# Flanged AC servo motor, 92 mm frame

## Who needs it
Builders of robots and small machine tools need a direct-drive axis motor that bolts to a standard flange and runs on the drives they already own.

## Ratings
- 2.2 N m continuous at stall, 6.7 N m peak, 6000 rpm
- Rotor inertia 2 kg cm² or less; no steps felt at creep speed
- Shaft load 450 N radial at the middle of the shaft end, 140 N axial either way
- Bearing life 30,000 hours at 250 N radial and 3000 rpm

## Must mate with
- Flange: 92 mm square, spigot 80 j6 by 3 mm, four 7 mm holes on a 100 mm circle
- Shaft end: 14 by 30 mm, key 5 x 5 x 20, M5 centre hole
- Drive: 2.9 A continuous, 16 A peak, about 380 V peak between lines at top speed
- Feedback: two-pole resolver, 7 V 10 kHz, zero set within 1 degree
- 24 V loop that stops the drive if the winding overheats
- Power cable fitted on site: M20 x 1.5 entry, M4 lugs
- Signal connector: MIL-DTL-5015 shell 20, 17 pins

## Limits
- 320 mm behind the flange face, 110 mm above the axis, 105 mm wide
- 6.5 kg
- Room inside for a holding brake in a later variant

## Environment
- 40 °C still air, no outside cooling
- IP65 body, IP64 at the shaft

## Business
- 1,500 a year; mid-priced, so cost matters but not above life
- We wind, machine, assemble and test in house. Suppliers offer castings, forgings, mouldings, sheet metal, stampings, profiles, powder parts and surface treatment.

# The design

## What 2.9 A has to do

2.2 N m from 2.9 A asks for 0.76 N m per ampere. About 380 V at 6000 rpm allows 63 V per 1000 rpm. For a sine-wave machine these are nearly the same demand: 64 V peak between lines per 1000 rpm is 0.75 N m/A. Permanent magnets supply the field, so all the current makes torque. Peak torque needs 6.7 / 0.75 = 8.9 A, well inside 16 A.

Each phase has four coils of 43 turns, 172 in all, in 0.63 mm wire. With about 2.45 ohm a phase (estimate), the copper loss is 3 x 2.9² x 2.45 = 62 W cold and about 90 W hot. With no fan, the frame must shed it.

## Layout

| Question | Chosen | Alternative | Why it loses |
|---|---|---|---|
| Rotor proportions | 42 mm stator bore, 60 mm stack | 50 mm bore, 42 mm stack | Same bore² x length, but with the same yoke the slot depth falls from 10.5 to 6.5 mm, leaving too little room for copper |
| Frame | Tube between two shields, each with its own four M5 screws | Four through bolts | They would run 193 mm through the corners, across the stator's locking screw and guide pin |
| Axial location | Front bearing fixed, rear one sliding | Both fixed | Aluminium and steel grow apart by 207.5 x 11e-6 x 60 = 0.14 mm over a 60 K rise |
| Terminal box | On the rear shield | Above the stator | The wall there is 5.5 mm; an M4 thread needs 8 mm |

The front screws go in sideways behind the flange, where the gap is 29.5 mm. An M5 x 20 with head and washer takes 26 mm; a 25 mm screw would need 31. The hexagon key reaches them through the flange's own fixing holes.

The rear shield is 59 mm long. Between end turns and rising leads it leaves about 28 mm of plain 19 mm shaft for the later brake.

## Keeping the stator tight in hot aluminium

The stack is 80 mm across and the housing bore 79.91 mm. The 0.09 mm fit is used up only at 0.09 / (80 x 11e-6) = 102 K above room temperature, about 122 °C. At 110 °C, which the frame may reach, 0.011 mm is left, and an IT6 tolerance on the bore alone is 0.019 mm. So the least fit must be worked out, and tightened if it vanishes. An M5 set screw in a groove of the stack backs it up. A 6 mm pin at the mouth of the seat fits only one of the four back grooves, so the stack enters one way round and a groove arrives under the screw.

## A rotor without steps

Twenty-four slots and four poles would cog every 15 degrees. The magnets therefore sit in three rows, each turned 5 degrees from the next. One core design does this: it has two keyways, and one outer core is turned over. The magnets are glued between ribs and banded with glass tape. At 6000 rpm a 10 g magnet, with its centre of mass at 17.4 mm, pulls 0.010 x 0.0174 x 628² = 69 N. The band is 40.8 mm across, which leaves 0.6 mm of air.

Inertia in kg cm²: cores 0.5, magnets 0.4, shaft 0.3, end rings and resolver 0.3; about 1.5 in all.

## Shaft and bearings

Both bearings are 6002-2Z, 207.5 mm apart. The radial load acts 31 mm ahead of the front one, which carries 450 x 238.5 / 207.5 = 517 N. At 250 N it carries 287 N, and with a rating of 5.85 kN the life is (5850 / 287)³ million turns, about 47,000 hours at 3000 rpm.

The critical section is the front circlip groove, 14.3 mm across: 450 N x 26 mm / 287 mm³ = 41 MPa. A notch factor of three makes that about 120 MPa, against roughly 200 MPa of fatigue strength for machined C45.

A retainer clamps the front outer ring, which stands 0.2 mm out of its boss so that the retainer bears on it. A wave washer pushes the rear ring with 50 N. The nitrile lip seal runs on a 14.95 mm track, so the 15 mm bearing passes over without touching.

## Feedback that can be set

The resolver's rotor is keyed in line with the magnets. Three clamps hold its stator; slack, they let it turn. Direct current locks the rotor, the stator is turned to zero, and the clamps are tightened.

## Terminals that a spanner reaches

The connector flange is 38 mm high, so the box's front wall is 38.5 mm. A level rim at that height would bury the stud feet 18 mm deep. The joint slopes at 23 degrees instead, down to 5.4 mm at the rear, and the nuts for the supply's lugs stand above the rim beside them. Barriers 12.5 mm apart admit a socket spanner.

The box seats metal to metal inside its gasket, which earths it. Spring sleeves round the lid screws locate the lid, take the slope's thrust and limit the squeeze.

## Pieces and processes

| Pieces | Material | Process | What it asks of the shape |
|---|---|---|---|
| Shields, feedback cover, box, lid | A356 | Gravity die cast, machined | 1 to 4 degrees of draft, rounded corners |
| Housing | 6063-T6 | Extruded, bored | One section throughout |
| Laminations | M400-50A | Stamped | 0.5 mm sheet; 180,000 a year repay the die |
| Slot liners, wedges | PET laminate | Die cut and folded; cut from channel | Constant section |
| Shaft | C45 | Turned, ground | Steps that fall towards both ends |
| Rotor cores | Sintered steel | Pressed, bore ground | All features along the press stroke |
| Balance rings | Stainless 303 | Turned | Plain ring |
| Resolver clamps | 11SMnPb30 | Turned | Round, from bar |
| Retainer, rating plate | S235; 5052-H32 | Laser cut | Flat |
| Box and lid gaskets | NBR | Die cut | Flat |

Paint is masked at joint faces and fits, so earth passes through bare metal.

## Bought parts and wiring

Bearings, seal, O-rings, magnets, resolver, connector, terminal board and fasteners are bought. Three 1.5 mm² leads rise from the top of the rear end turns through a silicone grommet to the studs. Two of them start lower down and are tied round the end turns, clear of the rotor. The resolver lead has a plug at each end and passes the bearing wall in a bush. Three bimetal switches in series, one buried in each phase, open at 155 °C.

## Going together and coming apart

1. Bond, line, wind, lace and varnish the stator. Warm the housing and slide the stator in from the rear.
2. Build, band and balance the rotor. Fit it to the front shield and guide both into the stator.
3. Add the rear shield, shaft seal and resolver. Set the zero, then close the cover.
4. Fit and wire the box.

For service, three screws open the resolver and four the terminals.

## Against the brief

| Target | Verdict |
|---|---|
| 2.2 N m at 2.9 A | Missed when hot: about 2.0 N m with magnets at 110 °C (estimate). A 66 mm stack (60 x 2.2 / 2.0), which the model doesn't have, would restore it, but lifts the cold 384 V at 6000 rpm to 422 V, and the 402 V of strong magnets to 442 V. To the buyer, before release: can the drives take that, or will 2.0 N m do? |
| 6.7 N m peak | To be tested; about 9 A |
| 6000 rpm, about 380 V | To be tested; 384 V at 64 V per 1000 rpm, but strong magnets may give 67 V, or 402 V. The buyer must say whether the drives take this too |
| Inertia 2 kg cm² | Met, about 1.5 |
| No steps at creep speed | To be tested |
| 450 N radial | Met for strength; 30,000 hours only up to 800 rpm |
| 140 N axial | Met for strength: 47 N on each retainer screw when pushed inward, where an M3 of class 8.8 bears 2.9 kN. Life falls short above about 5000 rpm (estimate) |
| 30,000 hours at 250 N, 3000 rpm | Met for fatigue, 47,000; the grease's life at working temperature is to be tested, and first worked out for 110 °C from the bearing maker's data. If it falls short, the bearings need a high-temperature grease |
| Flange, shaft end, cable entry, lugs, connector, resolver type | Met: 92 mm square, spigot 80 j6 x 3, four 7 mm holes on 100; shaft 14 x 30, key 5 x 5 x 20, M5; M20 x 1.5; M4 studs; shell 20, 17 pins; two poles, 7 V 10 kHz |
| Resolver zero within 1 degree | To be tested; set within 0.5 |
| Overheat loop | To be tested. Short current peaks outrun the switches, so the drive must limit them |
| 320 mm behind flange | Met, 283.5 |
| 110 mm above axis | Met, 95.4 over the lid screws |
| 105 mm wide | Met, 94 over the rating plate's pins |
| 6.5 kg | Met by estimate, 5.5; to be weighed |
| Brake room | To be tested; about 28 mm of shaft, with no brake laid out yet. One must be drawn in to show that it fits |
| 40 °C, no cooling | To be tested. 90 W over 0.105 m² at 12 W/m²K puts the frame near 110 °C, before the machine's flange takes any heat. A touch then burns, so the housing's warning triangle is the hot-surface sign, and the instructions have the machine's builder guard the motor wherever hands can reach it |
| IP65, IP64 | To be tested. Nitrile and chloroprene last to about 100 °C, less than the frame may reach, so shaft seal, bonded seals, gaskets and the entry plug's washer must change to fluoro rubber, which the model doesn't have yet, and the O-rings be ordered in it |
| Mid price | Not costed; needs quotes for 1,500 a year |

design.py (build123d, millimetres) builds the pieces and their assembly, and ends with product, the parts list, where each made piece names the folder of its shop programs. Its other words: bodies: what moves as one, the first standing still; joins: how the copies of a body hold; joints: a tree, each at 0 in the pose drawn; flexible: thin and springy; cables: drawn only; order: each copy with the way it comes from, and how far; show: about six seconds of the product at work; stands: false if it is held, hung or bolted down; mounted: what a wall, door or bench holds; part_of: the larger machine; in_place: wound, tied or threaded where it sits; carries: the load of its use; yearly: how many are made in a year; spec: the ratings, loads, sizes and flows of such a product; drives: what moves each axis; tools: tool points with their payload. Part 1 of 3:

FILE: design.py
"""Brushless AC servo motor, 92 mm frame, 2.2 N m, 6000 rpm, with resolver and terminal box.

The shaft points along +x and the flange face lies at x = 0. Pieces on the motor's axis are
built along their own Z, which is the product's x, with their Y upward. Profiles are (radius, Z).
"""

import functools
import math

from build123d import *


# ---- Frame
FRAME = 92
AXIS_HEIGHT = FRAME / 2
SHIELD_CORNER_D = 108
TIE_R = 49  # circle of the M5 screws that hold the shields
TIE_ANGLES = (45, 135, 225, 315)
TIE_HOLE = 5.5
TIE_WASHER_T = 1
TIE_THREAD_DEPTH, FRONT_TIE_L, REAR_TIE_L = 14, 20, 65
DOWEL_D, DOWEL_L, DOWEL_R, DOWEL_ANGLES = 3, 10, 48, (217, 37)  # clock the front and the rear shield
DOWEL_SEAT, DOWEL_HOLE = 2.98, 3.4  # reamed in the housing, drilled in the shields
REGISTER_L, REGISTER_PLAY = 7, 0.06  # the shields' spigots in the housing
CORD, CORD_GROOVE_W, CORD_GROOVE_DEPTH = 1.5, 2, 1.2  # O-rings
CORD_AT = 3.5  # from the joint face
LEAD_IN = 0.5
DRAFT_OUT, DRAFT_IN = 1.5, 2
CAST_FILLET, SMALL_FILLET = 3, 1.5

# ---- Bearings 6002-2Z, clearance C3. The front one is clamped, the rear one slides
BEARING_BORE, BEARING_D, BEARING_W = 15, 32, 9
BEARING_SHOULDER_D, BALL_D, SHIELD_SUNK = 20.4, 4.76, 0.4
FRONT_BOSS_D, REAR_BOSS_D, BEARING_RELIEF_D = 47, 44, 28
FRONT_BEARING_X, REAR_BEARING_X = -11.5, -219  # their front faces
RETAINER_T, RETAINER_SCREW_R, RETAINER_ANGLES = 2.5, 19.5, (30, 150, 270)
RETAINER_NIP = 0.2  # the outer ring stands this far out of its boss, so that the retainer bears on it
SHAFT_CLIP_T, SHAFT_CLIP_GROOVE_D, SHAFT_CLIP_SLOT = 1, 14.3, 1.1  # DIN 471
SHIM_T, BEARING_SHIM_D = 0.5, 21  # DIN 988, chosen from 0.1 to 1 at assembly
WAVE_D, WAVE_BORE, WAVE_T = 31.6, 26.4, 0.4
WAVE_FREE, WAVE_ROOM = 3, 1.6  # 50 N, and 29 to 71 N over 0.6 either way of tolerances and thermal growth
WAVE_H = WAVE_ROOM + 0.4  # drawn into its two seats, short of its free height
SEAL_D, SEAL_X = 24, -2
SEAL_W, SEAL_PRESS = 7, 0.2  # DIN 3760 AS
SEAL_BACK_X = SEAL_X - SEAL_W

# ---- Front shield, with an IEC 60072 flange: spigot 80 j6, four holes on a 100 circle
FLANGE_T, FLANGE_CORNER_D, FLANGE_BLEND = 8, 118, 6
SPIGOT_D, SPIGOT_H = 80, 3
FIXING_PCD, FIXING_HOLE = 100, 7
RECESS_D, RECESS_FLOOR, RECESS_BLEND = 40, -1.5, 1.5  # a hub on the shaft's shoulder runs clear of the floor
NECK_D, NECK_L = 83, 29.5
SEAM_W, SEAM_H, SEAM_L, SEAM_ANGLE = 1.6, 0.4, 15, 135  # the die's parting line along the neck
BACK_PLATE_T = 7.5
HOUSING_X = -(FLANGE_T + NECK_L + BACK_PLATE_T)
FRONT_REGISTER_D = 78
FRONT_ROOM_D, FRONT_ROOM_FLOOR = 70, -9

# ---- Housing
HOUSING_L, TUBE_D, HOUSING_CORNER_D = 133, 91, 107
FIN_W, FIN_AT = 1.8, (11.5, 19.4)
LOBE_FROM_TOP, LOBE_FROM_SIDE = 26.5, 22.6  # the sides have lands for the rating plate
EXTRUSION_R = 0.5
REAR_REGISTER_D = 84
SHRINK_FIT = 0.09  # stays tight when the aluminium is hot
LOCK_X, LOCK_ANGLE, LOCK_MOUTH_D = -110, 135, 6.5  # M5 set screw that keys the stator
LOCK_L, LOCK_HOLE_L = 16, 16
GUIDE_X, GUIDE_ANGLE = -141, LOCK_ANGLE + 180  # a pin at the mouth of the stator's seat guides the stack in
GUIDE_D, GUIDE_L, GUIDE_SEAT, GUIDE_TIP_R = 6, 14, 5.98, 38.3

# ---- Rear shield
REAR_X, REAR_L = HOUSING_X - HOUSING_L, 59
NOTCH_DEPTH, NOTCH_FROM, NOTCH_R = 6.5, 28.5, 6  # corners cut back for the screw heads
PEDESTAL_L, PEDESTAL_W, PEDESTAL_H = 41, 72, 51
REBATE_W, REBATE_DEPTH, BOX_GASKET_T = 3, 1.2, 1.5  # the box seats on metal inside its gasket
LEAD_OPENING_D = 28
REAR_ROOM_D, REAR_ROOM_FLOOR, REAR_BOSS_END = 77, -45, -38
REAR_SEAT_PLAY, REAR_SHAFT_HOLE = 0.02, 24
SIGNAL_HOLE_D, SIGNAL_HOLE_AT, SIGNAL_LEAD_D = 6.2, (-5.3, 31), 3.2
SLEEVE_D, SLEEVE_BORE, SLEEVE_L = 6.4, 3.6, 14  # it guards that lead, and closes on it in the hole
SLEEVE_COLLAR_D, SLEEVE_COLLAR_T = 8.5, 2
COVER_RECESS_DEPTH, COVER_CORD_D = 1.5, 77.5
BLIND_THREAD = 8  # M3 and M4 threads in the castings

# ---- Feedback cover
COVER_X, COVER_L, COVER_D = REAR_X - REAR_L + COVER_RECESS_DEPTH, 48, 81
COVER_RIM_L, COVER_RIM_STEP, COVER_EDGE_R = 2, 0.6, 2
COVER_BORE, COVER_END_WALL, COVER_BOSS_W = 74.5, 6, 10
COVER_SCREW_R, COVER_SCREW_ANGLES = 34, (60, 180, 300)
COVER_POCKET_W, COVER_POCKET_DEPTH = 12, 5
BONDED_D, BONDED_BORE, BONDED_T = 8.6, 4.9, 1  # seals under the screws, which stand inside the O-ring
M3_HOLE, M4_HOLE = 3.4, 4.5  # clearance holes

# ---- Resolver, size 21
RESOLVER_X, RESOLVER_D, RESOLVER_L, RESOLVER_BORE = -233, 52.4, 26, 12
RESOLVER_FLANGE, RESOLVER_GROOVE_D, RESOLVER_GROOVE_W = 5, 48.4, 3
RESOLVER_GAP_D, RESOLVER_HUB_D = 33, 18
RESOLVER_KEY_W, RESOLVER_KEY_L, RESOLVER_KEYWAY_DEPTH, RESOLVER_HUB_KEYWAY = 3, 10, 1.8, 1.4  # DIN 6885 A
RESOLVER_SOCKET_R = 21.5  # on the stator's rear face
CLAMP_R, CLAMP_ANGLES = 29.8, (0, 120, 240)
CLAMP_D, CLAMP_FOOT_D, CLAMP_LIP = 10, 6.6, 2
CLAMP_NIP = 0.2  # the foot is this much short, so that the clamp rocks on its heel and the lip bears
CLAMP_FOOT_H = COVER_X - RESOLVER_X + RESOLVER_FLANGE - CLAMP_NIP

# ---- Terminal box and lid, from the middle of the box's underside
GASKET_T, GASKET_GAP = 1, 0.8  # of lid, receptacle and plug: as cut, and as squeezed
BOX_X, BOX_Z = -207, AXIS_HEIGHT + PEDESTAL_H
BOX_W, BOX_H, BOX_CORNER_R, BOX_DRAFT = 77, 38.5, 5, 1
BOX_PAD_X, BOX_PAD_STOCK = 44, 1  # the machined front wall
JOINT_W, JOINT_SLOPE = 78, 23
BOX_FLOOR, BOX_ROOM_W = 4, 69
GROMMET_HOLE, GROMMET_BORE, GROMMET_D, GROMMET_PANEL, GROMMET_LIP = 20, 15, 25, 3, 2
BOX_SCREW_PITCH = 28  # a square, so that the box fits four ways round
LID_SCREW_PITCH, LID_BOSS_R = 67, 5.5
SCOOP_OUT = 2  # the corner scoops are centred this far outside the screws
# Spring sleeves round the lid's screws stand in level pockets of rim and lid. They locate lid and gasket, take the slope's thrust and stop the squeeze.
LID_SLEEVE_D, LID_SLEEVE_BORE, LID_SLEEVE_L = 6, 4.5, 5
LID_SLEEVE_SUNK, LID_POCKET_D = 0.8, 6.2  # depth in the rim on the low side, and the pocket in the lid
LID_FLANGE_T, LID_TOP, LID_HOOD_W, LID_HOOD_REAR = 5, 44, 72, -35
LID_NOTCH_R, LID_EDGE_R = 5.5, 1.5
LID_SEATS, LID_SEAT_D = (40.8, 14), (12, 11)  # height and size, front and rear
LID_WALL, LID_SCREW_L = 3, 14
ENTRY_Y, ENTRY_Z = 18, 19.3  # receptacle on the near side, cable entry on the far side
ENTRY_D, ENTRY_PITCH = 20, 1.5  # M20 x 1.5 to EN 60423
ENTRY_DEPTH, PLUG_THREAD = 13, 9
PLUG_AF, PLUG_HEAD, PLUG_TURN = 24, 5, 42
POST_Y, POST_D, POST_H, EARTH_AT, SOCKET_POST = 26, 9, 12, (21, 25), (22, 7.5)
BOARD_L, BOARD_W, BOARD_T = 62, 16, 7
STUD_PITCH, STUD_L, STUD_COLLAR, BARRIER_T = 14, 12, 1.5, 1.5  # 12.5 between the barriers, for a socket spanner
M4_NUT_H, M4_WASHER_T, LOCK_WASHER_T = 3.2, 0.8, 0.5
RING_T, RING_BARREL_D, RING_REACH = 0.75, 3.3, 17  # crimp ring terminal

# ---- Signal plugs and their sockets, 2 x 4 ways at 2 mm: a cut corner keys them, and a barb latches them
SIGNAL_PLUG_W, SIGNAL_PLUG_H, SIGNAL_PLUG_L, SIGNAL_PLUG_IN, SIGNAL_PLUG_KEY = 10, 5, 8.5, 5.5, 1.5
BARB_W, BARB_L, BARB_H, BARB_AT = 3, 1.5, 0.5, 2  # its catching face, from the socket's mouth
SOCKET_W, SOCKET_H, SOCKET_L, SOCKET_PLAY = 12, 7, 10, 0.1
SOCKET_AT, SOCKET_FOOT_W, SOCKET_FOOT_T = (13, -4, 9), 8, 1.5  # middle of its mouth, in the box

# ---- Receptacle to MIL-DTL-5015, shell size 20
RECEPTACLE_FLANGE, RECEPTACLE_FLANGE_T, RECEPTACLE_HOLES = 38, 2.7, 29.4
RECEPTACLE_BARREL_D, RECEPTACLE_BARREL_L = 31.75, 19  # 1 1/4-18 UNEF
RECEPTACLE_TAIL_D, RECEPTACLE_TAIL_L, SOLDER_CUP_L = 28.5, 7, 5
RECEPTACLE_SEAT_D, RECEPTACLE_WAY_D, RECEPTACLE_WAY_L, RECEPTACLE_THREAD = 29, 22, 20, 5.5
CAP_D, CAP_L, CAP_END = 34.5, 17.5, 1.3
CAP_PLAY, CAP_GRIP, CAP_BEAD_W = 0.2, 0.4, 2  # a bead inside grips the barrel's thread

# ---- Rating plate and labels
PLATE_X, PLATE_L, PLATE_W, PLATE_T, PLATE_CORNER_R = -91.3, 76, 54, 0.8, 1
PLATE_PINS = (71, 49)
PLATE_HOLE, PIN_D, PIN_L, PIN_HOLE_DEPTH = 2.6, 2, 5, 6
LABEL_T = 0.1
WARNING_X, WARNING_SIDE = -103, 24
SIDE_LABEL_X, SIDE_LABEL_L, SIDE_LABEL_W = -142.5, 26, 13
ROUND_LABEL_D, ROUND_LABEL_R, ROUND_LABEL_ANGLE = 14, 28.5, 98

# ---- Stator: 24 slots, 4 poles, four coils a phase
STACK_X, LAMINATIONS, LAMINATION_T = -81.5, 120, 0.5
STACK_L = LAMINATIONS * LAMINATION_T
STACK_MID = STACK_X - STACK_L / 2
STATOR_D, STATOR_BORE, SLOTS, POLES = 80, 42, 24, 4
SLOT_PITCH = 360 / SLOTS
TOOTH_W, SLOT_MOUTH, SLOT_TOP, SLOT_BOTTOM = 2.6, 1.8, 22, 32.5
BACK_GROOVE_W, BACK_GROOVE_DEPTH = 5.4, 2
GUIDE_GROOVE_W = GUIDE_D + 0.1  # the only groove that takes the guide pin
LINER_T, LINER_CUFF, SLOT_PLAY = 0.25, 3, 0.02
WEDGE_T, WEDGE_CORNER_R, WEDGE_LAP = 0.5, 0.75, 3  # a channel whose legs lie this far inside the liner's
COIL_TURNS, COIL_SPAN, END_TURN_RISE, END_TURN_L = 43, 5, 11.5, 23
END_TURN_T, END_TURN_R = 4.2, {"U": 34, "V": 29.6, "W": 25.2}  # three tiers
PHASE_PAPER_T, PHASE_PAPER_LAP = 0.18, 2  # between the tiers, and this far past the copper at both edges
PHASE_PAPER_W = END_TURN_L - END_TURN_RISE + 2 * PHASE_PAPER_LAP
PHASE_SLOT = {"U": 1, "V": 5, "W": 9}  # the slot where each phase starts: 4 slots are 120 electrical degrees
END_TURN_X = STACK_X - STACK_L - END_TURN_L
SWITCH_T, SWITCH_W, SWITCH_L, SWITCH_BURIED = 3.2, 6, 11, 9  # over its sleeve
SWITCH_ANGLE = {"U": 228, "V": 200, "W": 168}  # one in the rear end turns of each phase
SPLICE, SPLICE_ANGLE = (3.2, 11, 3), 325
LACING_W, LACING_T, LACINGS = 1.5, 0.3, 6
PHASE_LEAD_D, SWITCH_LEAD_D = 2.2, 1.5
LEAD_LAYER = PHASE_PAPER_LAP + LACING_T + PHASE_LEAD_D / 2  # the leads run round the rear end turns to the top, this far behind the copper
LEAD_TIE_ANGLES = (60, 105, 180)  # ties between the coil sides hold them down, clear of the rotor, in place of plain lacing

# ---- Rotor
CORE_D, CORE_BORE, ROTOR_PRESS, CORE_PRESS = 34, 20, 0.035, 0.015  # the fits of the balance rings and of the keyed cores
RIB_H, RIB_ARC = 1, 19.4  # between the magnets, which have 0.1 of play a side
CORE_KEY_L, CORE_KEYWAY_W, CORE_KEYWAY_DEPTH = 56, 5.05, 2.3  # DIN 6885 A
MAGNET_T, MAGNET_L, MAGNET_ARC, MAGNET_ROWS, GLUE_LINE = 3, 19.8, 70, 3, 0.05
MAGNET_PITCH, MAGNET_STEP = STACK_L / MAGNET_ROWS, SLOT_PITCH / MAGNET_ROWS
ROTOR_D = CORE_D + 2 * MAGNET_T
BAND_T, BALANCE_T = 0.4, 4

# ---- Shaft, with an IEC 60072 end: 14 x 30, key DIN 6885 A, centre hole M5 to DIN 332
SHAFT_END_D, SHAFT_END_L, CENTRE_MOUTH_D = 14, 30, 7
SHAFT_END_THREAD = 15
KEY_W, KEY_L, KEY_ANGLE = 5, 20, -30
KEYWAY_DEPTH, KEY_PRESS, KEY_END_PLAY = 3, 0.02, 0.2  # P9
JOURNAL_PRESS = 0.005  # k5: of the 11 to 25 microns of a C3 bearing, 11 are left on average, and 8 when it is warm
SEAL_TRACK_D = 14.95  # h11, under the journal, so that the bearing passes over it without touching
SHAFT_BODY_D, COLLAR_D, COLLAR_L = 19, 24, 5
TAIL_THREAD_D, TAIL_PITCH, TAIL_END_X, TAIL_CENTRE_D = 10, 1, -273, 4
NUT_AF, NUT_HEX_H, NUT_COLLAR_H = 16, 8.4, 3  # the resolver's locking nut
COLLAR_X = STACK_X - STACK_L - BALANCE_T
NUT_X = RESOLVER_X - RESOLVER_L

LOW = (Align.CENTER, Align.CENTER, Align.MIN)
HIGH = (Align.CENTER, Align.CENTER, Align.MAX)


def tan(degrees):
    return math.tan(math.radians(degrees))


def polar(radius, degrees):
    return radius * math.cos(math.radians(degrees)), radius * math.sin(math.radians(degrees))


def square(pitch):
    return [(sx * pitch / 2, sy * pitch / 2) for sx, sy in ((1, 1), (-1, 1), (-1, -1), (1, -1))]


def section(points):
    """Half section for a revolve about Z. A third number rounds that corner."""
    with BuildSketch(Plane.XZ) as half:
        with BuildLine():
            Polyline([p[:2] for p in points], close=True)
        make_face()
        for r, z, radius in (p for p in points if len(p) == 3):
            fillet(half.vertices().sort_by_distance((r, z, 0))[0], radius)
    return half.sketch


def frame_outline(z, corner_d, blend):
    """The square of the frame with its corners cut by a circle."""
    with BuildSketch(Plane.XY.offset(z)) as outline:
        Rectangle(FRAME, FRAME)
        Circle(corner_d / 2, mode=Mode.INTERSECT)
        fillet(outline.vertices(), blend)
    return outline.sketch


def register(bore, face, way):
    """Profile of a shield's spigot with its O-ring groove, from the joint face to the tip."""
    r, floor = (bore - REGISTER_PLAY) / 2, bore / 2 - CORD_GROOVE_DEPTH
    near, far = CORD_AT - CORD_GROOVE_W / 2, CORD_AT + CORD_GROOVE_W / 2
    steps = [(r, 0), (r, near), (floor, near), (floor, far), (r, far), (r, REGISTER_L - LEAD_IN), (r - LEAD_IN, REGISTER_L)]
    return [(radius, face + way * z) for radius, z in steps]


def shield_room(mouth_d, mouth, floor, boss_d, boss_end):
    """Profile of the cored room in a shield, from its mouth round to the end of the bearing boss."""
    wall = mouth_d / 2 - abs(floor - mouth) * tan(DRAFT_IN)
    root = boss_d / 2 + abs(floor - boss_end) * tan(DRAFT_IN)
    return [(mouth_d / 2, mouth), (wall, floor, CAST_FILLET), (root, floor, CAST_FILLET), (boss_d / 2, boss_end)]


TIES = [polar(TIE_R, angle) for angle in TIE_ANGLES]
FRONT_DOWEL, REAR_DOWEL = (polar(DOWEL_R, angle) for angle in DOWEL_ANGLES)

# ================================================================ Frame pieces

RETAINER_X = FRONT_BEARING_X - BEARING_W
FRONT_BOSS_END = RETAINER_X + RETAINER_NIP
RETAINER_SCREWS = [polar(RETAINER_SCREW_R, angle) for angle in RETAINER_ANGLES]
FRONT_NOSE = [(SPIGOT_D / 2 - 0.8, SPIGOT_H), (SPIGOT_D / 2, SPIGOT_H - 0.8), (SPIGOT_D / 2, 0)]
FRONT_RECESS = [(RECESS_D / 2 + LEAD_IN, SPIGOT_H), (RECESS_D / 2, SPIGOT_H - LEAD_IN), (RECESS_D / 2, RECESS_FLOOR, RECESS_BLEND), (SEAL_D / 2 + 0.3, RECESS_FLOOR)]
FRONT_SEATS = [  # bearing seat, relief, seal shoulder and seal seat, from the inside out
    (BEARING_D / 2 + 0.3, FRONT_BOSS_END), (BEARING_D / 2, FRONT_BOSS_END + 0.8), (BEARING_D / 2, FRONT_BEARING_X),
    (BEARING_RELIEF_D / 2, FRONT_BEARING_X), (BEARING_RELIEF_D / 2, FRONT_BEARING_X + 0.5), (SEAL_D / 2 - 0.5, FRONT_BEARING_X + 0.5),
    (SEAL_D / 2 - 0.5, SEAL_BACK_X), (SEAL_D / 2, SEAL_BACK_X), (SEAL_D / 2, RECESS_FLOOR - 0.8)]
FRONT_REGISTER = register(FRONT_REGISTER_D, HOUSING_X, -1)
FRONT_ROOM = shield_room(FRONT_ROOM_D, HOUSING_X - REGISTER_L, FRONT_ROOM_FLOOR, FRONT_BOSS_D, FRONT_BOSS_END)


def neck_seam():
    """The two fettled ridges that the die's parting leaves on the neck."""
    with BuildPart(Plane.XY.offset(-FLANGE_T - NECK_L / 2)) as ridges:
        with PolarLocations(NECK_D / 2 + SEAM_H - SEAM_W, 2, start_angle=SEAM_ANGLE):
            Cylinder(SEAM_W, SEAM_L)
    return ridges.part


def make_front_shield():
    plate_face = HOUSING_X + BACK_PLATE_T
    with BuildPart() as shield:
        extrude(frame_outline(0, FLANGE_CORNER_D, FLANGE_BLEND), amount=-FLANGE_T)
        extrude(frame_outline(HOUSING_X, SHIELD_CORNER_D, CAST_FILLET), amount=BACK_PLATE_T)
        out = FRAME / 2 - 1
        neck = [(out, 0), (out, -FLANGE_T), (NECK_D / 2, -FLANGE_T, CAST_FILLET), (NECK_D / 2, plate_face, CAST_FILLET), (out, plate_face), (out, HOUSING_X)]
        revolve(section([(0, SPIGOT_H), *FRONT_NOSE, *neck, *FRONT_REGISTER, (0, HOUSING_X - REGISTER_L)]), Axis.Z)
        add(neck_seam())
        revolve(section([(0, HOUSING_X - REGISTER_L), *FRONT_ROOM, *FRONT_SEATS, *FRONT_RECESS[::-1], (0, SPIGOT_H)]), Axis.Z, mode=Mode.SUBTRACT)
        with Locations(*[(*at, FRONT_BOSS_END) for at in RETAINER_SCREWS]):
            Hole(3 / 2, BLIND_THREAD)
        with PolarLocations(FIXING_PCD / 2, 4, start_angle=45):
            Hole(FIXING_HOLE / 2, FLANGE_T + 1)
        with Locations(Plane.XY.offset(HOUSING_X)):
            with Locations(*TIES):
                Hole(TIE_HOLE / 2, BACK_PLATE_T + 1)
            with Locations(FRONT_DOWEL):
                Hole(DOWEL_HOLE / 2, DOWEL_L / 2 + LEAD_IN)
    return shield.part


def make_bearing_retainer():
    with BuildPart() as retainer:
        with BuildSketch():
            Circle(FRONT_BOSS_D / 2)
            Circle(BEARING_RELIEF_D / 2, mode=Mode.SUBTRACT)
            with Locations(*RETAINER_SCREWS):
                Circle(M3_HOLE / 2, mode=Mode.SUBTRACT)
        extrude(amount=-RETAINER_T)
    return retainer.part


STATOR_SEAT_Z = STACK_X - HOUSING_X
HOUSING_BORE = [  # rear register, stator seat, stator shoulder and front register
    (REAR_REGISTER_D / 2 + LEAD_IN, -HOUSING_L), (REAR_REGISTER_D / 2, 1.5 - HOUSING_L), (REAR_REGISTER_D / 2, STATOR_SEAT_Z - STACK_L - 4),
    ((STATOR_D - SHRINK_FIT) / 2, STATOR_SEAT_Z - STACK_L - 1), ((STATOR_D - SHRINK_FIT) / 2, STATOR_SEAT_Z),
    (FRONT_REGISTER_D / 2, STATOR_SEAT_Z), (FRONT_REGISTER_D / 2, -1.5), (FRONT_REGISTER_D / 2 + LEAD_IN, 0)]
PLATE_PIN_AT = [(PLATE_X + sx * PLATE_PINS[0] / 2, sz * PLATE_PINS[1] / 2) for sx in (1, -1) for sz in (1, -1)]


def housing_outline():
    """The extruded section: a tube with two fins each side of every face and four corner lobes."""
    with BuildSketch() as outline:
        with Locations(*[(sx * (LOBE_FROM_TOP + FRAME / 2), sy * (LOBE_FROM_SIDE + FRAME / 2)) for sx, sy in square(2)]):
            Rectangle(FRAME, FRAME)
        for at in FIN_AT:
            with Locations((at, 0), (-at, 0)):
                Rectangle(FIN_W, FRAME)
            with Locations((0, at), (0, -at)):
                Rectangle(FRAME, FIN_W)
        Circle(TUBE_D / 2)
        Rectangle(FRAME, FRAME, mode=Mode.INTERSECT)
        Circle(HOUSING_CORNER_D / 2, mode=Mode.INTERSECT)
        fillet([v for v in outline.vertices() if math.hypot(v.X, v.Y) < HOUSING_CORNER_D / 2 - 0.1], EXTRUSION_R)
    return outline.sketch


def make_housing():
    with BuildPart() as housing:
        extrude(housing_outline(), amount=HOUSING_L, dir=(0, 0, -1))
        revolve(section([(0, -HOUSING_L), *HOUSING_BORE, (0, 0)]), Axis.Z, mode=Mode.SUBTRACT)
        with Locations(Plane.XY, Plane.XY.offset(-HOUSING_L)):
            with Locations(*TIES):
                Hole(5 / 2, TIE_THREAD_DEPTH)
        with Locations(FRONT_DOWEL, (*REAR_DOWEL, -HOUSING_L)):
            Hole(DOWEL_SEAT / 2, DOWEL_L / 2)
        with Locations(Plane((*polar(HOUSING_CORNER_D / 2, LOCK_ANGLE), LOCK_X - HOUSING_X), z_dir=polar(1, LOCK_ANGLE))):
            Hole(5 / 2, LOCK_HOLE_L)
            Cone(0, LOCK_MOUTH_D / 2, LOCK_MOUTH_D / 2, align=HIGH, mode=Mode.SUBTRACT)
        with Locations(Plane((*polar(HOUSING_CORNER_D / 2, GUIDE_ANGLE), GUIDE_X - HOUSING_X), z_dir=polar(1, GUIDE_ANGLE))):
            Hole(GUIDE_SEAT / 2, LOCK_HOLE_L)
        with Locations(*[Plane((-FRAME / 2, z, x - HOUSING_X), z_dir=(-1, 0, 0)) for x, z in PLATE_PIN_AT]):
            Hole(PIN_D / 2, PIN_HOLE_DEPTH)
    return housing.part


PEDESTAL_Z = BOX_X - REAR_X
PEDESTAL = Plane((0, PEDESTAL_H, PEDESTAL_Z), x_dir=(1, 0, 0), z_dir=(0, 1, 0))
LAND, LAND_R = (PEDESTAL_W - 2 * REBATE_W, PEDESTAL_L - 2 * REBATE_W), 2
LEAD_OPENING_L = PEDESTAL_H - REAR_ROOM_D / 2 + 5
REAR_SEAT_END = REAR_BEARING_X - BEARING_W - WAVE_ROOM - REAR_X
REAR_REGISTER = register(REAR_REGISTER_D, 0, 1)
REAR_ROOM = shield_room(REAR_ROOM_D, REGISTER_L, REAR_ROOM_FLOOR, REAR_BOSS_D, REAR_BOSS_END)
REAR_SEAT = [  # sliding seat of the rear bearing and its wave washer
    (BEARING_D / 2 + LEAD_IN, REAR_BOSS_END), ((BEARING_D + REAR_SEAT_PLAY) / 2, REAR_BOSS_END - 1),
    ((BEARING_D + REAR_SEAT_PLAY) / 2, REAR_SEAT_END), (REAR_SHAFT_HOLE / 2, REAR_SEAT_END), (REAR_SHAFT_HOLE / 2, RESOLVER_X - REAR_X)]
REAR_RECESSES = [  # for the cover's rim and the resolver's pilot
    (COVER_D / 2 + 0.3, -REAR_L), (COVER_D / 2, 0.3 - REAR_L), (COVER_D / 2, COVER_X - REAR_X),
    (RESOLVER_D / 2 + 0.3, COVER_X - REAR_X), (RESOLVER_D / 2 + 0.02, COVER_X - REAR_X + 0.3), (RESOLVER_D / 2 + 0.02, RESOLVER_X - REAR_X)]
COVER_SCREWS = [polar(COVER_SCREW_R, angle) for angle in COVER_SCREW_ANGLES]
CLAMPS = [polar(CLAMP_R, angle) for angle in CLAMP_ANGLES]


def rear_outline(z):
    """The frame's outline, with top and bottom falling away from the die's upright parting."""
    edge = FRAME / 2 * (1 - tan(BOX_DRAFT))
    with BuildSketch(Plane.XY.offset(z)) as outline:
        Polygon((0, FRAME / 2), (-FRAME / 2, edge), (-FRAME / 2, -edge), (0, -FRAME / 2), (FRAME / 2, -edge), (FRAME / 2, edge), align=None)
        Circle(SHIELD_CORNER_D / 2, mode=Mode.INTERSECT)
    return outline.sketch


def pedestal_outline(height):
    """Plan of the pedestal for the terminal box, drafted from the same parting."""
    w, end, crown = PEDESTAL_W / 2, PEDESTAL_L / 2, PEDESTAL_L / 2 + PEDESTAL_W / 2 * tan(BOX_DRAFT)
    with BuildSketch(Plane((0, height, PEDESTAL_Z), x_dir=(1, 0, 0), z_dir=(0, 1, 0))) as plan:
        Polygon((w, end), (0, crown), (-w, end), (-w, -end), (0, -crown), (w, -end), align=None)
        fillet([v for v in plan.vertices() if abs(v.X) > 1], CAST_FILLET)
    return plan.sketch


def rear_body(end_stock=0.0, top_stock=0.0):
    """The block of the rear shield with its pedestal."""
    with BuildPart() as body:
        extrude(rear_outline(end_stock), amount=REAR_L + 2 * end_stock, dir=(0, 0, -1))
        extrude(pedestal_outline(PEDESTAL_H + top_stock), amount=-PEDESTAL_H / 2)
        fillet(body.edges(Select.NEW), SMALL_FILLET)
    return body.part


def make_rear_shield():
    with BuildPart() as shield:
        add(rear_body())
        revolve(section([(0, 0), *REAR_REGISTER, (0, REGISTER_L)]), Axis.Z)
        revolve(section([(0, REGISTER_L), *REAR_ROOM, *REAR_SEAT, *REAR_RECESSES[::-1], (0, -REAR_L)]), Axis.Z, mode=Mode.SUBTRACT)
        with BuildSketch(Plane.XY.offset(-REAR_L)):
            with Locations(*square(2 * NOTCH_FROM + FRAME / 2)):
                RectangleRounded(FRAME / 2, FRAME / 2, NOTCH_R)
        extrude(amount=NOTCH_DEPTH, mode=Mode.SUBTRACT)
        with BuildSketch(Plane.XY.offset(COVER_X - REAR_X)):  # groove of the cover's O-ring
            Circle((COVER_CORD_D + CORD_GROOVE_W) / 2)
            Circle((COVER_CORD_D - CORD_GROOVE_W) / 2, mode=Mode.SUBTRACT)
        extrude(amount=CORD_GROOVE_DEPTH, mode=Mode.SUBTRACT)
        with Locations(*TIES):
            Hole(TIE_HOLE / 2, REAR_L)
        with Locations(REAR_DOWEL):
            Hole(DOWEL_HOLE / 2, DOWEL_L / 2 + LEAD_IN)
        with Locations(Plane.XY.offset(COVER_X - REAR_X)):
            with Locations(*COVER_SCREWS):
                Hole(4 / 2, BLIND_THREAD)
            with Locations(*CLAMPS):
                Hole(3 / 2, BLIND_THREAD)
            with Locations(SIGNAL_HOLE_AT):
                Hole(SIGNAL_HOLE_D / 2, REAR_L + REAR_ROOM_FLOOR + CAST_FILLET)
                Cone(SIGNAL_HOLE_D / 2 + LEAD_IN, SIGNAL_HOLE_D / 2, LEAD_IN, align=LOW, mode=Mode.SUBTRACT)
        with BuildSketch(PEDESTAL):
            Rectangle(FRAME, FRAME)
            RectangleRounded(*LAND, LAND_R, mode=Mode.SUBTRACT)
        extrude(amount=-REBATE_DEPTH, mode=Mode.SUBTRACT)
        with Locations(PEDESTAL):
            Hole(LEAD_OPENING_D / 2, LEAD_OPENING_L)
            with Locations(*square(BOX_SCREW_PITCH)):
                Hole(4 / 2, BLIND_THREAD)
    return shield.part


COVER_RIM = [(COVER_D / 2 - 0.35, 0), (COVER_D / 2 - 0.05, -0.3), (COVER_D / 2 - 0.05, -COVER_RIM_L), (COVER_D / 2 + COVER_RIM_STEP, -COVER_RIM_L)]
COVER_END = (COVER_D / 2 + COVER_RIM_STEP - (COVER_L - COVER_RIM_L) * tan(DRAFT_OUT), -COVER_L, COVER_EDGE_R)


@functools.cache
def cover_room():
    """The cored inside of the cover, with three screw bosses along its wall."""
    depth = COVER_L - COVER_END_WALL
    with BuildPart() as room:
        for z in (0, -depth):
            grow = -z * tan(DRAFT_IN)
            with BuildSketch(Plane.XY.offset(z)) as plan:
                with Locations(Rot(0, 0, COVER_SCREW_ANGLES[0])):
                    Circle(COVER_BORE / 2 + z * tan(DRAFT_OUT))
                with PolarLocations(COVER_SCREW_R, len(COVER_SCREWS), start_angle=COVER_SCREW_ANGLES[0]):
                    Circle(COVER_BOSS_W / 2 + grow, mode=Mode.SUBTRACT)
                fillet(plan.vertices(), 2)
        loft(ruled=True)
        fillet(room.edges().group_by(Axis.Z)[0], SMALL_FILLET)
    return room.part


def make_feedback_cover():
    with BuildPart() as cover:
        revolve(section([(0, 0), *COVER_RIM, COVER_END, (0, -COVER_L)]), Axis.Z)
        add(cover_room(), mode=Mode.SUBTRACT)
        with BuildSketch(Plane.XY.offset(-COVER_L)):
            with PolarLocations(COVER_SCREW_R + COVER_POCKET_W / 2, len(COVER_SCREWS), start_angle=COVER_SCREW_ANGLES[0]):
                SlotCenterToCenter(COVER_POCKET_W, COVER_POCKET_W)
        extrude(amount=COVER_POCKET_DEPTH, mode=Mode.SUBTRACT)
        with Locations(*COVER_SCREWS):
            Hole(M4_HOLE / 2, COVER_L)
    return cover.part


# ================================================================ Terminal box

JOINT_COS = math.cos(math.radians(JOINT_SLOPE))
JOINT_L = JOINT_W / JOINT_COS
LID_SCREWS = square(LID_SCREW_PITCH)
POSTS = [(0, POST_Y), (0, -POST_Y)]
FLOOR_BOSSES = [*POSTS, EARTH_AT, SOCKET_POST]
PAD = Plane.YZ.offset(BOX_PAD_X)
RECEPTACLE_SCREWS = [(u - ENTRY_Y, v + ENTRY_Z) for u, v in square(RECEPTACLE_HOLES)]


def rim_height(x):
    """Height of the box's sloping rim."""
    return BOX_H - (JOINT_W / 2 - x) * tan(JOINT_SLOPE)


def joint(above=0.0):
    """The sloping plane of the rim, or one that lies so far above it."""
    return Plane((0, 0, rim_height(0) + above / JOINT_COS), x_dir=(1, 0, tan(JOINT_SLOPE)), z_dir=(-tan(JOINT_SLOPE), 0, 1))


def lid_seat(x):
    return LID_SEATS[x < 0]


def spot_floor(x):
    """Height of the level floor that a lid sleeve stands on."""
    return rim_height(x - LID_SLEEVE_D / 2) - LID_SLEEVE_SUNK


def notched(z, front, rear, width, notch_r, blend):
    """A rectangle with its corners scooped out round the lid's screws."""
    with BuildSketch(Plane.XY.offset(z)) as plan:
        with Locations(((front + rear) / 2, 0)):
            Rectangle(front - rear, width)
        with Locations(*square(LID_SCREW_PITCH + 2 * SCOOP_OUT)):
            Circle(notch_r + SCOOP_OUT * math.sqrt(2), mode=Mode.SUBTRACT)
        fillet(plan.vertices(), blend)
    return plan.sketch


@functools.cache
def box_body():
    """The outside of the box, before its pad is faced and its rim is cut to the slope."""
    with BuildPart() as body:
        for z in (0, BOX_H):
            grow = z * tan(BOX_DRAFT)
            front, rear = BOX_PAD_X + BOX_PAD_STOCK + grow, -BOX_W / 2 - grow
            with BuildSketch(Plane.XY.offset(z)) as plan:
                with Locations(((front + rear) / 2, 0)):
                    Rectangle(front - rear, BOX_W + 2 * grow)
                fillet(plan.vertices().group_by(Axis.X)[0], BOX_CORNER_R + grow)
                fillet(plan.vertices().group_by(Axis.X)[-1], CAST_FILLET)
        loft(ruled=True)
    return body.part


@functools.cache
def box_room(stock=0.0):
    """The cored inside of the box, round its corner bosses and the posts for board, earth and socket."""
    with BuildPart() as room:
        plans = []
        for z in (BOX_FLOOR, BOX_H + 4):
            grow = (z - BOX_FLOOR) * tan(DRAFT_OUT)
            half = BOX_ROOM_W / 2 + grow
            plans.append(notched(z, half, -half, 2 * half, LID_BOSS_R + 1 - grow, 2))
        loft(plans, ruled=True)
        with Locations(*[(*at, BOX_FLOOR) for at in FLOOR_BOSSES]):
            Cone(*(POST_D / 2 + h * tan(2 * DRAFT_IN) for h in (POST_H - BOX_FLOOR, -stock)), POST_H + stock - BOX_FLOOR, align=LOW, mode=Mode.SUBTRACT)
        fillet(room.edges().group_by(Axis.Z)[0], SMALL_FILLET)
    return room.part


def make_terminal_box():
    with BuildPart() as box:
        add(box_body())
        split(bisect_by=joint(), keep=Keep.BOTTOM)
        split(bisect_by=PAD, keep=Keep.BOTTOM)
        add(box_room(), mode=Mode.SUBTRACT)
        Hole(GROMMET_HOLE / 2, BOX_FLOOR + 1)
        Hole(LEAD_OPENING_D / 2, BOX_FLOOR - GROMMET_PANEL)
        with Locations(*square(BOX_SCREW_PITCH)):
            Hole(M4_HOLE / 2, BOX_FLOOR + 1)
        with Locations(*[(*at, POST_H) for at in FLOOR_BOSSES]):
            Hole(4 / 2, BLIND_THREAD)
        for x, y in LID_SCREWS:
            with Locations((x, y, spot_floor(x))):
                Cylinder(LID_SLEEVE_D / 2, LID_SLEEVE_L, align=LOW, mode=Mode.SUBTRACT)
                Hole(4 / 2, BLIND_THREAD + 1)
        with Locations(PAD):
            with Locations((ENTRY_Y, ENTRY_Z)):
                Hole(ENTRY_D / 2, ENTRY_DEPTH)
            with Locations((-ENTRY_Y, ENTRY_Z)):
                CounterBoreHole(RECEPTACLE_WAY_D / 2, RECEPTACLE_SEAT_D / 2, RECEPTACLE_TAIL_L - 0.5, RECEPTACLE_WAY_L)
            with Locations(*RECEPTACLE_SCREWS):
                Hole(3 / 2, RECEPTACLE_THREAD)
    return box.part


def joint_outline(above, inset):
    with BuildSketch(joint(above)) as outline:
        RectangleRounded(JOINT_L - 2 * inset, JOINT_W - 2 * inset, LID_BOSS_R - inset)
    return outline.sketch


def hood_plan(inset):
    """Plan of the lid's hood, as if its drafted walls ran down to the box's underside."""
    return notched(0, JOINT_W / 2 + 0.6 - inset, LID_HOOD_REAR + inset, LID_HOOD_W - 2 * inset, LID_NOTCH_R + inset, CAST_FILLET)


@functools.cache
def lid_body(stock=0.0):
    """The outside of the lid: sloping flange, level hood and four screw lugs."""
    with BuildPart() as body:
        extrude(hood_plan(0), amount=LID_TOP, taper=DRAFT_OUT)
        fillet(body.edges().group_by(Axis.Z)[-1], LID_EDGE_R)
        split(bisect_by=joint(GASKET_GAP + 1), keep=Keep.TOP)
        loft([joint_outline(GASKET_GAP - 2, -0.1), joint_outline(GASKET_GAP + LID_FLANGE_T * JOINT_COS, 0.25)], ruled=True)
        fillet(body.edges(Select.NEW), SMALL_FILLET)
        split(bisect_by=Plane.XY.offset(LID_TOP), keep=Keep.BOTTOM)
        for x, y in LID_SCREWS:
            with Locations((x, y, lid_seat(x) + stock)):
                Cone(LID_BOSS_R - 0.3, LID_BOSS_R - 0.5, lid_seat(x) + stock - rim_height(x - LID_BOSS_R), align=HIGH)
        split(bisect_by=joint(GASKET_GAP - stock), keep=Keep.TOP)
    return body.part


@functools.cache
def lid_room():
    """The cored inside of the lid."""
    with BuildPart() as room:
        extrude(hood_plan(LID_WALL), amount=LID_TOP - LID_WALL, taper=DRAFT_OUT)
        fillet(room.edges().group_by(Axis.Z)[-1], 1.2)
    return room.part


def make_box_lid():
    with BuildPart() as lid:
        add(lid_body())
        add(lid_room(), mode=Mode.SUBTRACT)
        for x, y in LID_SCREWS:
            with Locations((x, y, lid_seat(x))):
                Cylinder(LID_SEAT_D[x < 0] / 2, LID_FLANGE_T + 1, align=LOW, mode=Mode.SUBTRACT)
                Hole(M4_HOLE / 2, LID_SCREW_L)
            with Locations((x, y, spot_floor(x))):
                Cylinder(LID_POCKET_D / 2, LID_SLEEVE_L, align=LOW, mode=Mode.SUBTRACT)
    return lid.part


def make_lid_gasket():
    with BuildPart() as gasket:
        with BuildSketch(mode=Mode.PRIVATE) as window:
            Rectangle((BOX_ROOM_W + 2) / JOINT_COS, BOX_ROOM_W + 2)
            with Locations(*[(x / JOINT_COS, y) for x, y in square(LID_SCREW_PITCH + 2 * SCOOP_OUT)]):
                Circle(LID_BOSS_R + 0.5 + SCOOP_OUT * math.sqrt(2), mode=Mode.SUBTRACT)
            fillet(window.vertices(), 1.5)
        with BuildSketch():
            RectangleRounded(JOINT_L, JOINT_W, LID_BOSS_R)
            add(window.sketch, mode=Mode.SUBTRACT)
            with Locations(*[(x / JOINT_COS, y) for x, y in LID_SCREWS]):
                SlotOverall(LID_POCKET_D / JOINT_COS + GASKET_T * tan(JOINT_SLOPE), LID_POCKET_D, mode=Mode.SUBTRACT)
        extrude(amount=GASKET_T)
    return gasket.part


def make_rating_plate():
    with BuildPart() as plate:
        with BuildSketch():
            RectangleRounded(PLATE_L, PLATE_W, PLATE_CORNER_R)
            with GridLocations(*PLATE_PINS, 2, 2):
                Circle(PLATE_HOLE / 2, mode=Mode.SUBTRACT)
        extrude(amount=PLATE_T)
    return plate.part


def make_box_gasket():
    with BuildPart() as gasket:
        with BuildSketch():
            RectangleRounded(PEDESTAL_L, PEDESTAL_W, CAST_FILLET)
            RectangleRounded(LAND[1] + 0.5, LAND[0] + 0.5, LAND_R, mode=Mode.SUBTRACT)
        extrude(amount=BOX_GASKET_T)
    return gasket.part


CLAMP_PROFILE = [(CLAMP_FOOT_D / 2, 0), (CLAMP_FOOT_D / 2, CLAMP_FOOT_H), (CLAMP_D / 2, CLAMP_FOOT_H), (CLAMP_D / 2, CLAMP_FOOT_H + CLAMP_LIP)]


def make_resolver_clamp():
    with BuildPart() as clamp:
        revolve(section([(M3_HOLE / 2, 0), *CLAMP_PROFILE, (M3_HOLE / 2, CLAMP_FOOT_H + CLAMP_LIP)]), Axis.Z)
    return clamp.part


# ================================================================ Stator

SLOT_ANGLES = [SLOT_PITCH * (k + 0.5) for k in range(SLOTS)]
SLOT_SIN, SLOT_COS = math.sin(math.radians(SLOT_PITCH / 2)), math.cos(math.radians(SLOT_PITCH / 2))
SLOT_CENTRE = (SLOT_BOTTOM + TOOTH_W / 2) / (1 + SLOT_SIN)  # of the round bottom
SLOT_R = SLOT_BOTTOM - SLOT_CENTRE
LINER_R = SLOT_R - SLOT_PLAY  # outside of the liner
WEDGE_R = LINER_R - LINER_T - SLOT_PLAY  # inside of the liner, where the wedge and the wires lie
WEDGE_TIP = SLOT_TOP + WEDGE_LAP
BACK_GROOVES = [(GUIDE_ANGLE + 90 * k, BACK_GROOVE_W if k else GUIDE_GROOVE_W) for k in range(4)]
LINER_L = STACK_L + 2 * LINER_CUFF


def pear(top, centre, radius, z=0.0):
    """A slot's shape along X: flanks parallel to the teeth, from a flat top to a round bottom."""
    touch = (centre - radius * SLOT_SIN, radius * SLOT_COS)
    half = touch[1] - (touch[0] - top) * SLOT_SIN / SLOT_COS
    with BuildSketch(Plane.XY.offset(z)) as shape:
        with BuildLine():
            Polyline(touch, (top, half), (top, -half), (touch[0], -touch[1]))
            ThreePointArc((touch[0], -touch[1]), (centre + radius, 0), touch)
        make_face()
    return shape.sketch


def make_stator_lamination():
    with BuildPart() as lamination:
        with BuildSketch():
            Circle(STATOR_D / 2)
            Circle(STATOR_BORE / 2, mode=Mode.SUBTRACT)
            with PolarLocations(0, SLOTS, start_angle=SLOT_ANGLES[0]):
                add(pear(SLOT_TOP, SLOT_CENTRE, SLOT_R), mode=Mode.SUBTRACT)
            with PolarLocations(SLOT_TOP, SLOTS, start_angle=SLOT_ANGLES[0]):
                Rectangle(4, SLOT_MOUTH, mode=Mode.SUBTRACT)
            for angle, width in BACK_GROOVES:
                with Locations(polar(STATOR_D / 2, angle)):
                    Rectangle(2 * BACK_GROOVE_DEPTH, width, rotation=angle, mode=Mode.SUBTRACT)
        extrude(amount=-LAMINATION_T)
    return lamination.part


def make_slot_liner():
    with BuildPart() as liner:
        with BuildSketch():
            add(pear(SLOT_TOP + SLOT_PLAY, SLOT_CENTRE, LINER_R))
            add(pear(SLOT_TOP, SLOT_CENTRE, LINER_R - LINER_T), mode=Mode.SUBTRACT)
        extrude(amount=-LINER_L)
    return liner.part


def make_slot_wedge():
    """A channel that shuts the slot's mouth. From the wires to the iron it is a lap's length round its legs."""
    with BuildPart() as wedge:
        with BuildSketch():
            for inset, mode in ((0, Mode.ADD), (WEDGE_T, Mode.SUBTRACT)):
                shape = pear(SLOT_TOP + inset, SLOT_CENTRE, WEDGE_R - inset)
                add(shape.face().fillet_2d(WEDGE_CORNER_R - inset, shape.vertices().group_by(Axis.X)[0]), mode=mode)
            split(bisect_by=Plane.YZ.offset(WEDGE_TIP), keep=Keep.BOTTOM)
        extrude(amount=-LINER_L)
    return wedge.part


def coil_side(tier):
    """The wires in one slot, fanning out at both ends to their tier of the end turns, as one bundle."""
    in_wedge = (SLOT_TOP + WEDGE_CORNER_R, SLOT_CENTRE, WEDGE_R - WEDGE_T - SLOT_PLAY)
    in_tier = (tier - END_TURN_T / 2 + 0.2, tier - 0.2, END_TURN_T / 2 - 0.1)
    straight, head = LINER_L / 2 + 0.5, STACK_L / 2 + END_TURN_RISE
    with BuildPart() as side:
        loft([pear(*shape, way * z) for way, steps in ((1, -1), (-1, 1)) for shape, z in
              ((in_wedge, straight), (in_tier, head - PHASE_PAPER_LAP - 0.5), (in_tier, head + 2))[::steps]], ruled=True)
        extrude(pear(WEDGE_TIP + LINER_T, SLOT_CENTRE, WEDGE_R), amount=LINER_L / 2, both=True)
    return side.part


def coil_start(phase, coil):
    """Angle of the first slot of a phase's coil, 0 to 3."""
    return SLOT_ANGLES[PHASE_SLOT[phase]] + coil * 360 / POLES


def phase_winding(phase):
    """Four coils in series, one to a pole, about the middle of the stack.

    The second and fourth are wound the other way round. So the phase enters at the first slot of its first coil, and leaves at that of its last.
    """
    tier, span, overhang = END_TURN_R[phase], COIL_SPAN * SLOT_PITCH, 0.4 * SLOT_PITCH
    head = STACK_L / 2 + (END_TURN_RISE + END_TURN_L) / 2
    with BuildPart() as winding:
        for coil in range(POLES):
            start = coil_start(phase, coil)
            with Locations(Rot(0, 0, start), Rot(0, 0, start + span)):
                add(coil_side(tier))
            with BuildSketch(Plane.XZ.rotated((0, 0, start - overhang))):
                with Locations((tier, head), (tier, -head)):
                    RectangleRounded(END_TURN_T, END_TURN_L - END_TURN_RISE, 1)
            revolve(axis=Axis.Z, revolution_arc=span + 2 * overhang)
            if coil:  # the link from the coil before
                with BuildSketch(Plane.XZ.rotated((0, 0, start - SLOT_PITCH))):
                    with Locations((tier, -head)):
                        Circle(1)
                revolve(axis=Axis.Z, revolution_arc=SLOT_PITCH)
        with Locations(Rot(0, 0, SWITCH_ANGLE[phase]) * Pos(tier, 0, END_TURN_X - STACK_MID + SWITCH_BURIED)):  # the wires part round the switch
            add(make_thermal_switch(), mode=Mode.SUBTRACT)
    return winding.part


def make_winding_u():
    return phase_winding("U")


def make_winding_v():
    return phase_winding("V")


def make_winding_w():
    return phase_winding("W")


def phase_paper(phase):
    """The insulation round a phase's tier of the end turns."""
    bore = 2 * END_TURN_R[phase] + END_TURN_T + 0.02
    with BuildPart() as paper:
        Cylinder(bore / 2 + PHASE_PAPER_T, PHASE_PAPER_W)
        Hole(bore / 2)
    return paper.part


def make_outer_phase_paper():
    return phase_paper("V")


def make_inner_phase_paper():
    return phase_paper("W")

def tape_loop(over_leads):
    """Drawn tight round the three tiers and over the edges of the papers between them, or at the rear over the leads that lie on these."""
    copper, face = (END_TURN_R["U"] - END_TURN_R["W"] + END_TURN_T) / 2, PHASE_PAPER_W / 2 - PHASE_PAPER_LAP
    front = [(copper, face - 0.4), (copper - END_TURN_T, PHASE_PAPER_W / 2)]
    rear = [(copper, face + LEAD_LAYER + PHASE_LEAD_D / 2)] if over_leads else front
    front, rear = (side + [(-r, z) for r, z in side[::-1]] for side in (front, rear))
    with BuildPart() as loop:
        with BuildSketch(Plane.XZ) as band:
            with Locations((END_TURN_R["V"], 0)):
                Polygon(*front, *((-r, -z) for r, z in rear), align=None)
            fillet(band.vertices().group_by(Axis.X)[0] + band.vertices().group_by(Axis.X)[-1], 1)
            bundle = band.face()
            offset(amount=LACING_T)
            add(bundle, mode=Mode.SUBTRACT)
        extrude(amount=LACING_W / 2, both=True)
    return loop.part


def make_lacing():
    return tape_loop(over_leads=False)


def make_lead_tie():
    return tape_loop(over_leads=True)


def make_thermal_switch():
    with BuildPart() as switch:
        Box(SWITCH_T, SWITCH_W, SWITCH_L, align=HIGH)
        fillet(switch.edges().filter_by(Axis.Z), 1)
    return switch.part


def make_star_splice():
    with BuildPart() as splice:
        Box(*SPLICE, align=HIGH)
        fillet(splice.edges().filter_by(Axis.Y), 0.8)
    return splice.part


# ================================================================ Rotor

JOURNAL_R, CORE_SEAT_R, TAIL_R = (BEARING_BORE + JOURNAL_PRESS) / 2, (CORE_BORE + ROTOR_PRESS) / 2, RESOLVER_BORE / 2 - 0.01
CORE_SEAT_X = STACK_X + BALANCE_T + 0.5
TAIL_RELIEF_D, TAIL_RELIEF_W = TAIL_THREAD_D - 1.6, 2
TRACK_R, TRACK_END_X = SEAL_TRACK_D / 2, FRONT_BEARING_X + SHIM_T + SHAFT_CLIP_T
RESOLVER_SHOULDER_X = RESOLVER_X + SHIM_T
SHAFT_GROOVES = (TRACK_END_X - SHAFT_CLIP_SLOT, REAR_BEARING_X - BEARING_W - SHAFT_CLIP_SLOT)  # their rear flanks
KEY_X, RESOLVER_KEY_X = SHAFT_END_L / 2, RESOLVER_X - RESOLVER_L / 2
KEYS = {  # in one line, so that magnets and resolver keep their angle: place, radius of the seat, width, length and depth of the keyway
    "output": (KEY_X, SHAFT_END_D / 2, KEY_W, KEY_L, KEYWAY_DEPTH), "core": (STACK_MID, CORE_SEAT_R, KEY_W, CORE_KEY_L, KEYWAY_DEPTH),
    "resolver": (RESOLVER_KEY_X, TAIL_R, RESOLVER_KEY_W, RESOLVER_KEY_L, RESOLVER_KEYWAY_DEPTH)}
SHAFT_FRONT = [  # shaft end, seal track, bearing journal, rotor seat and collar
    (SHAFT_END_D / 2 - LEAD_IN, SHAFT_END_L), (SHAFT_END_D / 2, SHAFT_END_L - LEAD_IN), (SHAFT_END_D / 2, 0),
    (TRACK_R - 0.1, 0), (TRACK_R, -0.3), (TRACK_R, TRACK_END_X), (JOURNAL_R, SHAFT_GROOVES[0]), (JOURNAL_R, RETAINER_X),
    (SHAFT_BODY_D / 2 - 0.3, RETAINER_X), (SHAFT_BODY_D / 2, RETAINER_X - 0.3), (SHAFT_BODY_D / 2, CORE_SEAT_X + 2),
    (CORE_SEAT_R, CORE_SEAT_X), (CORE_SEAT_R, COLLAR_X), (COLLAR_D / 2 - 0.3, COLLAR_X), (COLLAR_D / 2, COLLAR_X - 0.3)]
SHAFT_REAR = [  # threaded tail, resolver seat, bearing journal and collar
    (TAIL_THREAD_D / 2 - 0.7, TAIL_END_X), (TAIL_THREAD_D / 2, TAIL_END_X + 0.7), (TAIL_THREAD_D / 2, NUT_X + TAIL_RELIEF_W),
    (TAIL_R - 0.3, NUT_X + TAIL_RELIEF_W), (TAIL_R, NUT_X + TAIL_RELIEF_W + 0.8), (TAIL_R, RESOLVER_SHOULDER_X),
    (JOURNAL_R - 0.3, RESOLVER_SHOULDER_X), (JOURNAL_R, RESOLVER_SHOULDER_X + 0.8), (JOURNAL_R, REAR_BEARING_X),
    (SHAFT_BODY_D / 2 - 0.3, REAR_BEARING_X), (SHAFT_BODY_D / 2, REAR_BEARING_X + 0.3), (SHAFT_BODY_D / 2, COLLAR_X - COLLAR_L - 3),
    (COLLAR_D / 2, COLLAR_X - COLLAR_L)]


def make_shaft():
    with BuildPart() as shaft:
        front_centre = [(0, SHAFT_END_L - SHAFT_END_THREAD), (5 / 2, SHAFT_END_L - SHAFT_END_THREAD),
                        (5 / 2, SHAFT_END_L - (CENTRE_MOUTH_D - 5) / 2 / tan(30)), (CENTRE_MOUTH_D / 2, SHAFT_END_L)]
        rear_centre = [(TAIL_CENTRE_D / 2, TAIL_END_X), (0, TAIL_END_X + TAIL_CENTRE_D / 2 / tan(30))]
        revolve(section([*front_centre, *SHAFT_FRONT, *SHAFT_REAR[::-1], *rear_centre]), Axis.Z)
        for x, root, width in (*((x, SHAFT_CLIP_GROOVE_D, SHAFT_CLIP_SLOT) for x in SHAFT_GROOVES), (NUT_X, TAIL_RELIEF_D, TAIL_RELIEF_W)):
            with BuildSketch(Plane.XY.offset(x)):
                Circle(COLLAR_D / 2)
                Circle(root / 2, mode=Mode.SUBTRACT)
            extrude(amount=width, mode=Mode.SUBTRACT)
        for x, seat_r, width, length, depth in KEYS.values():
            with BuildSketch(Plane.YZ.offset(seat_r)):
                with Locations((0, x)):
                    SlotOverall(length + KEY_END_PLAY, width - KEY_PRESS, rotation=90)
            extrude(amount=-depth, mode=Mode.SUBTRACT)
    return shaft.part


def ring(outside, bore, length, edge=0.0):
    """A plain ring on z = 0, with its four edges chamfered."""
    with BuildPart() as body:
        Cylinder(outside / 2, length, align=LOW)
        Hole(bore / 2)
        if edge:
            chamfer(body.edges().filter_by(GeomType.CIRCLE), edge)
    return body.part


CORE_BORE_R = CORE_SEAT_R - CORE_PRESS / 2
CORE_KEYWAYS = (0, 180 + MAGNET_STEP)  # the first for the middle row, the second for the outer rows, one of them turned over


def core_outline():
    """The seats of four magnets, with a rib between each two."""
    with BuildSketch() as outline:
        with PolarLocations(0, POLES, start_angle=180 / POLES):
            Polygon((0, 0), polar(CORE_D, -RIB_ARC / 2), polar(CORE_D, RIB_ARC / 2), align=None)
        Circle(CORE_D / 2)
        Circle(CORE_D / 2 + RIB_H, mode=Mode.INTERSECT)
        fillet([v for v in outline.vertices() if math.hypot(v.X, v.Y) > (CORE_D + RIB_H) / 2], 0.3)
    return outline.sketch


def core_hole(radius):
    with BuildSketch() as hole:
        for angle in CORE_KEYWAYS:
            with Locations(Rot(0, 0, angle)):
                RectangleRounded(CORE_BORE / 2 + CORE_KEYWAY_DEPTH, CORE_KEYWAY_W, 0.3, align=(Align.MIN, Align.CENTER))
        Circle(radius)
    return hole.sketch


def make_rotor_core():
    """The yoke under one row of magnets, about its middle."""
    with BuildPart() as core:
        extrude(core_outline(), amount=MAGNET_PITCH / 2, both=True)
        extrude(core_hole(CORE_BORE_R), amount=MAGNET_PITCH / 2, both=True, mode=Mode.SUBTRACT)
        with Locations(Plane.XY.offset(MAGNET_PITCH / 2), Plane.YX.offset(MAGNET_PITCH / 2)):
            Cone(CORE_BORE_R - LEAD_IN, CORE_BORE_R + LEAD_IN, 2 * LEAD_IN, align=HIGH, mode=Mode.SUBTRACT)
    return core.part


def make_balance_ring():
    return ring(ROTOR_D, CORE_BORE, BALANCE_T, LEAD_IN)


def make_rotor_band():
    return ring(ROTOR_D + 2 * BAND_T, ROTOR_D, STACK_L + BALANCE_T)


def make_magnet():
    with BuildPart() as magnet:
        with BuildSketch(Plane.XZ.rotated((0, 0, -MAGNET_ARC / 2))):
            with Locations((ROTOR_D / 2, 0)):
                Rectangle(MAGNET_T - GLUE_LINE, MAGNET_L, align=(Align.MAX, Align.CENTER))
        revolve(axis=Axis.Z, revolution_arc=MAGNET_ARC)
    return magnet.part


# ================================================================ Bought pieces

def make_bearing_inner_ring():
    with BuildPart() as inner:
        add(ring(BEARING_SHOULDER_D, BEARING_BORE, BEARING_W, 0.3))
        with Locations((0, 0, BEARING_W / 2)):  # raceway
            Torus((BEARING_BORE + BEARING_D) / 4, BALL_D / 2 + 0.02, mode=Mode.SUBTRACT)
    return inner.part
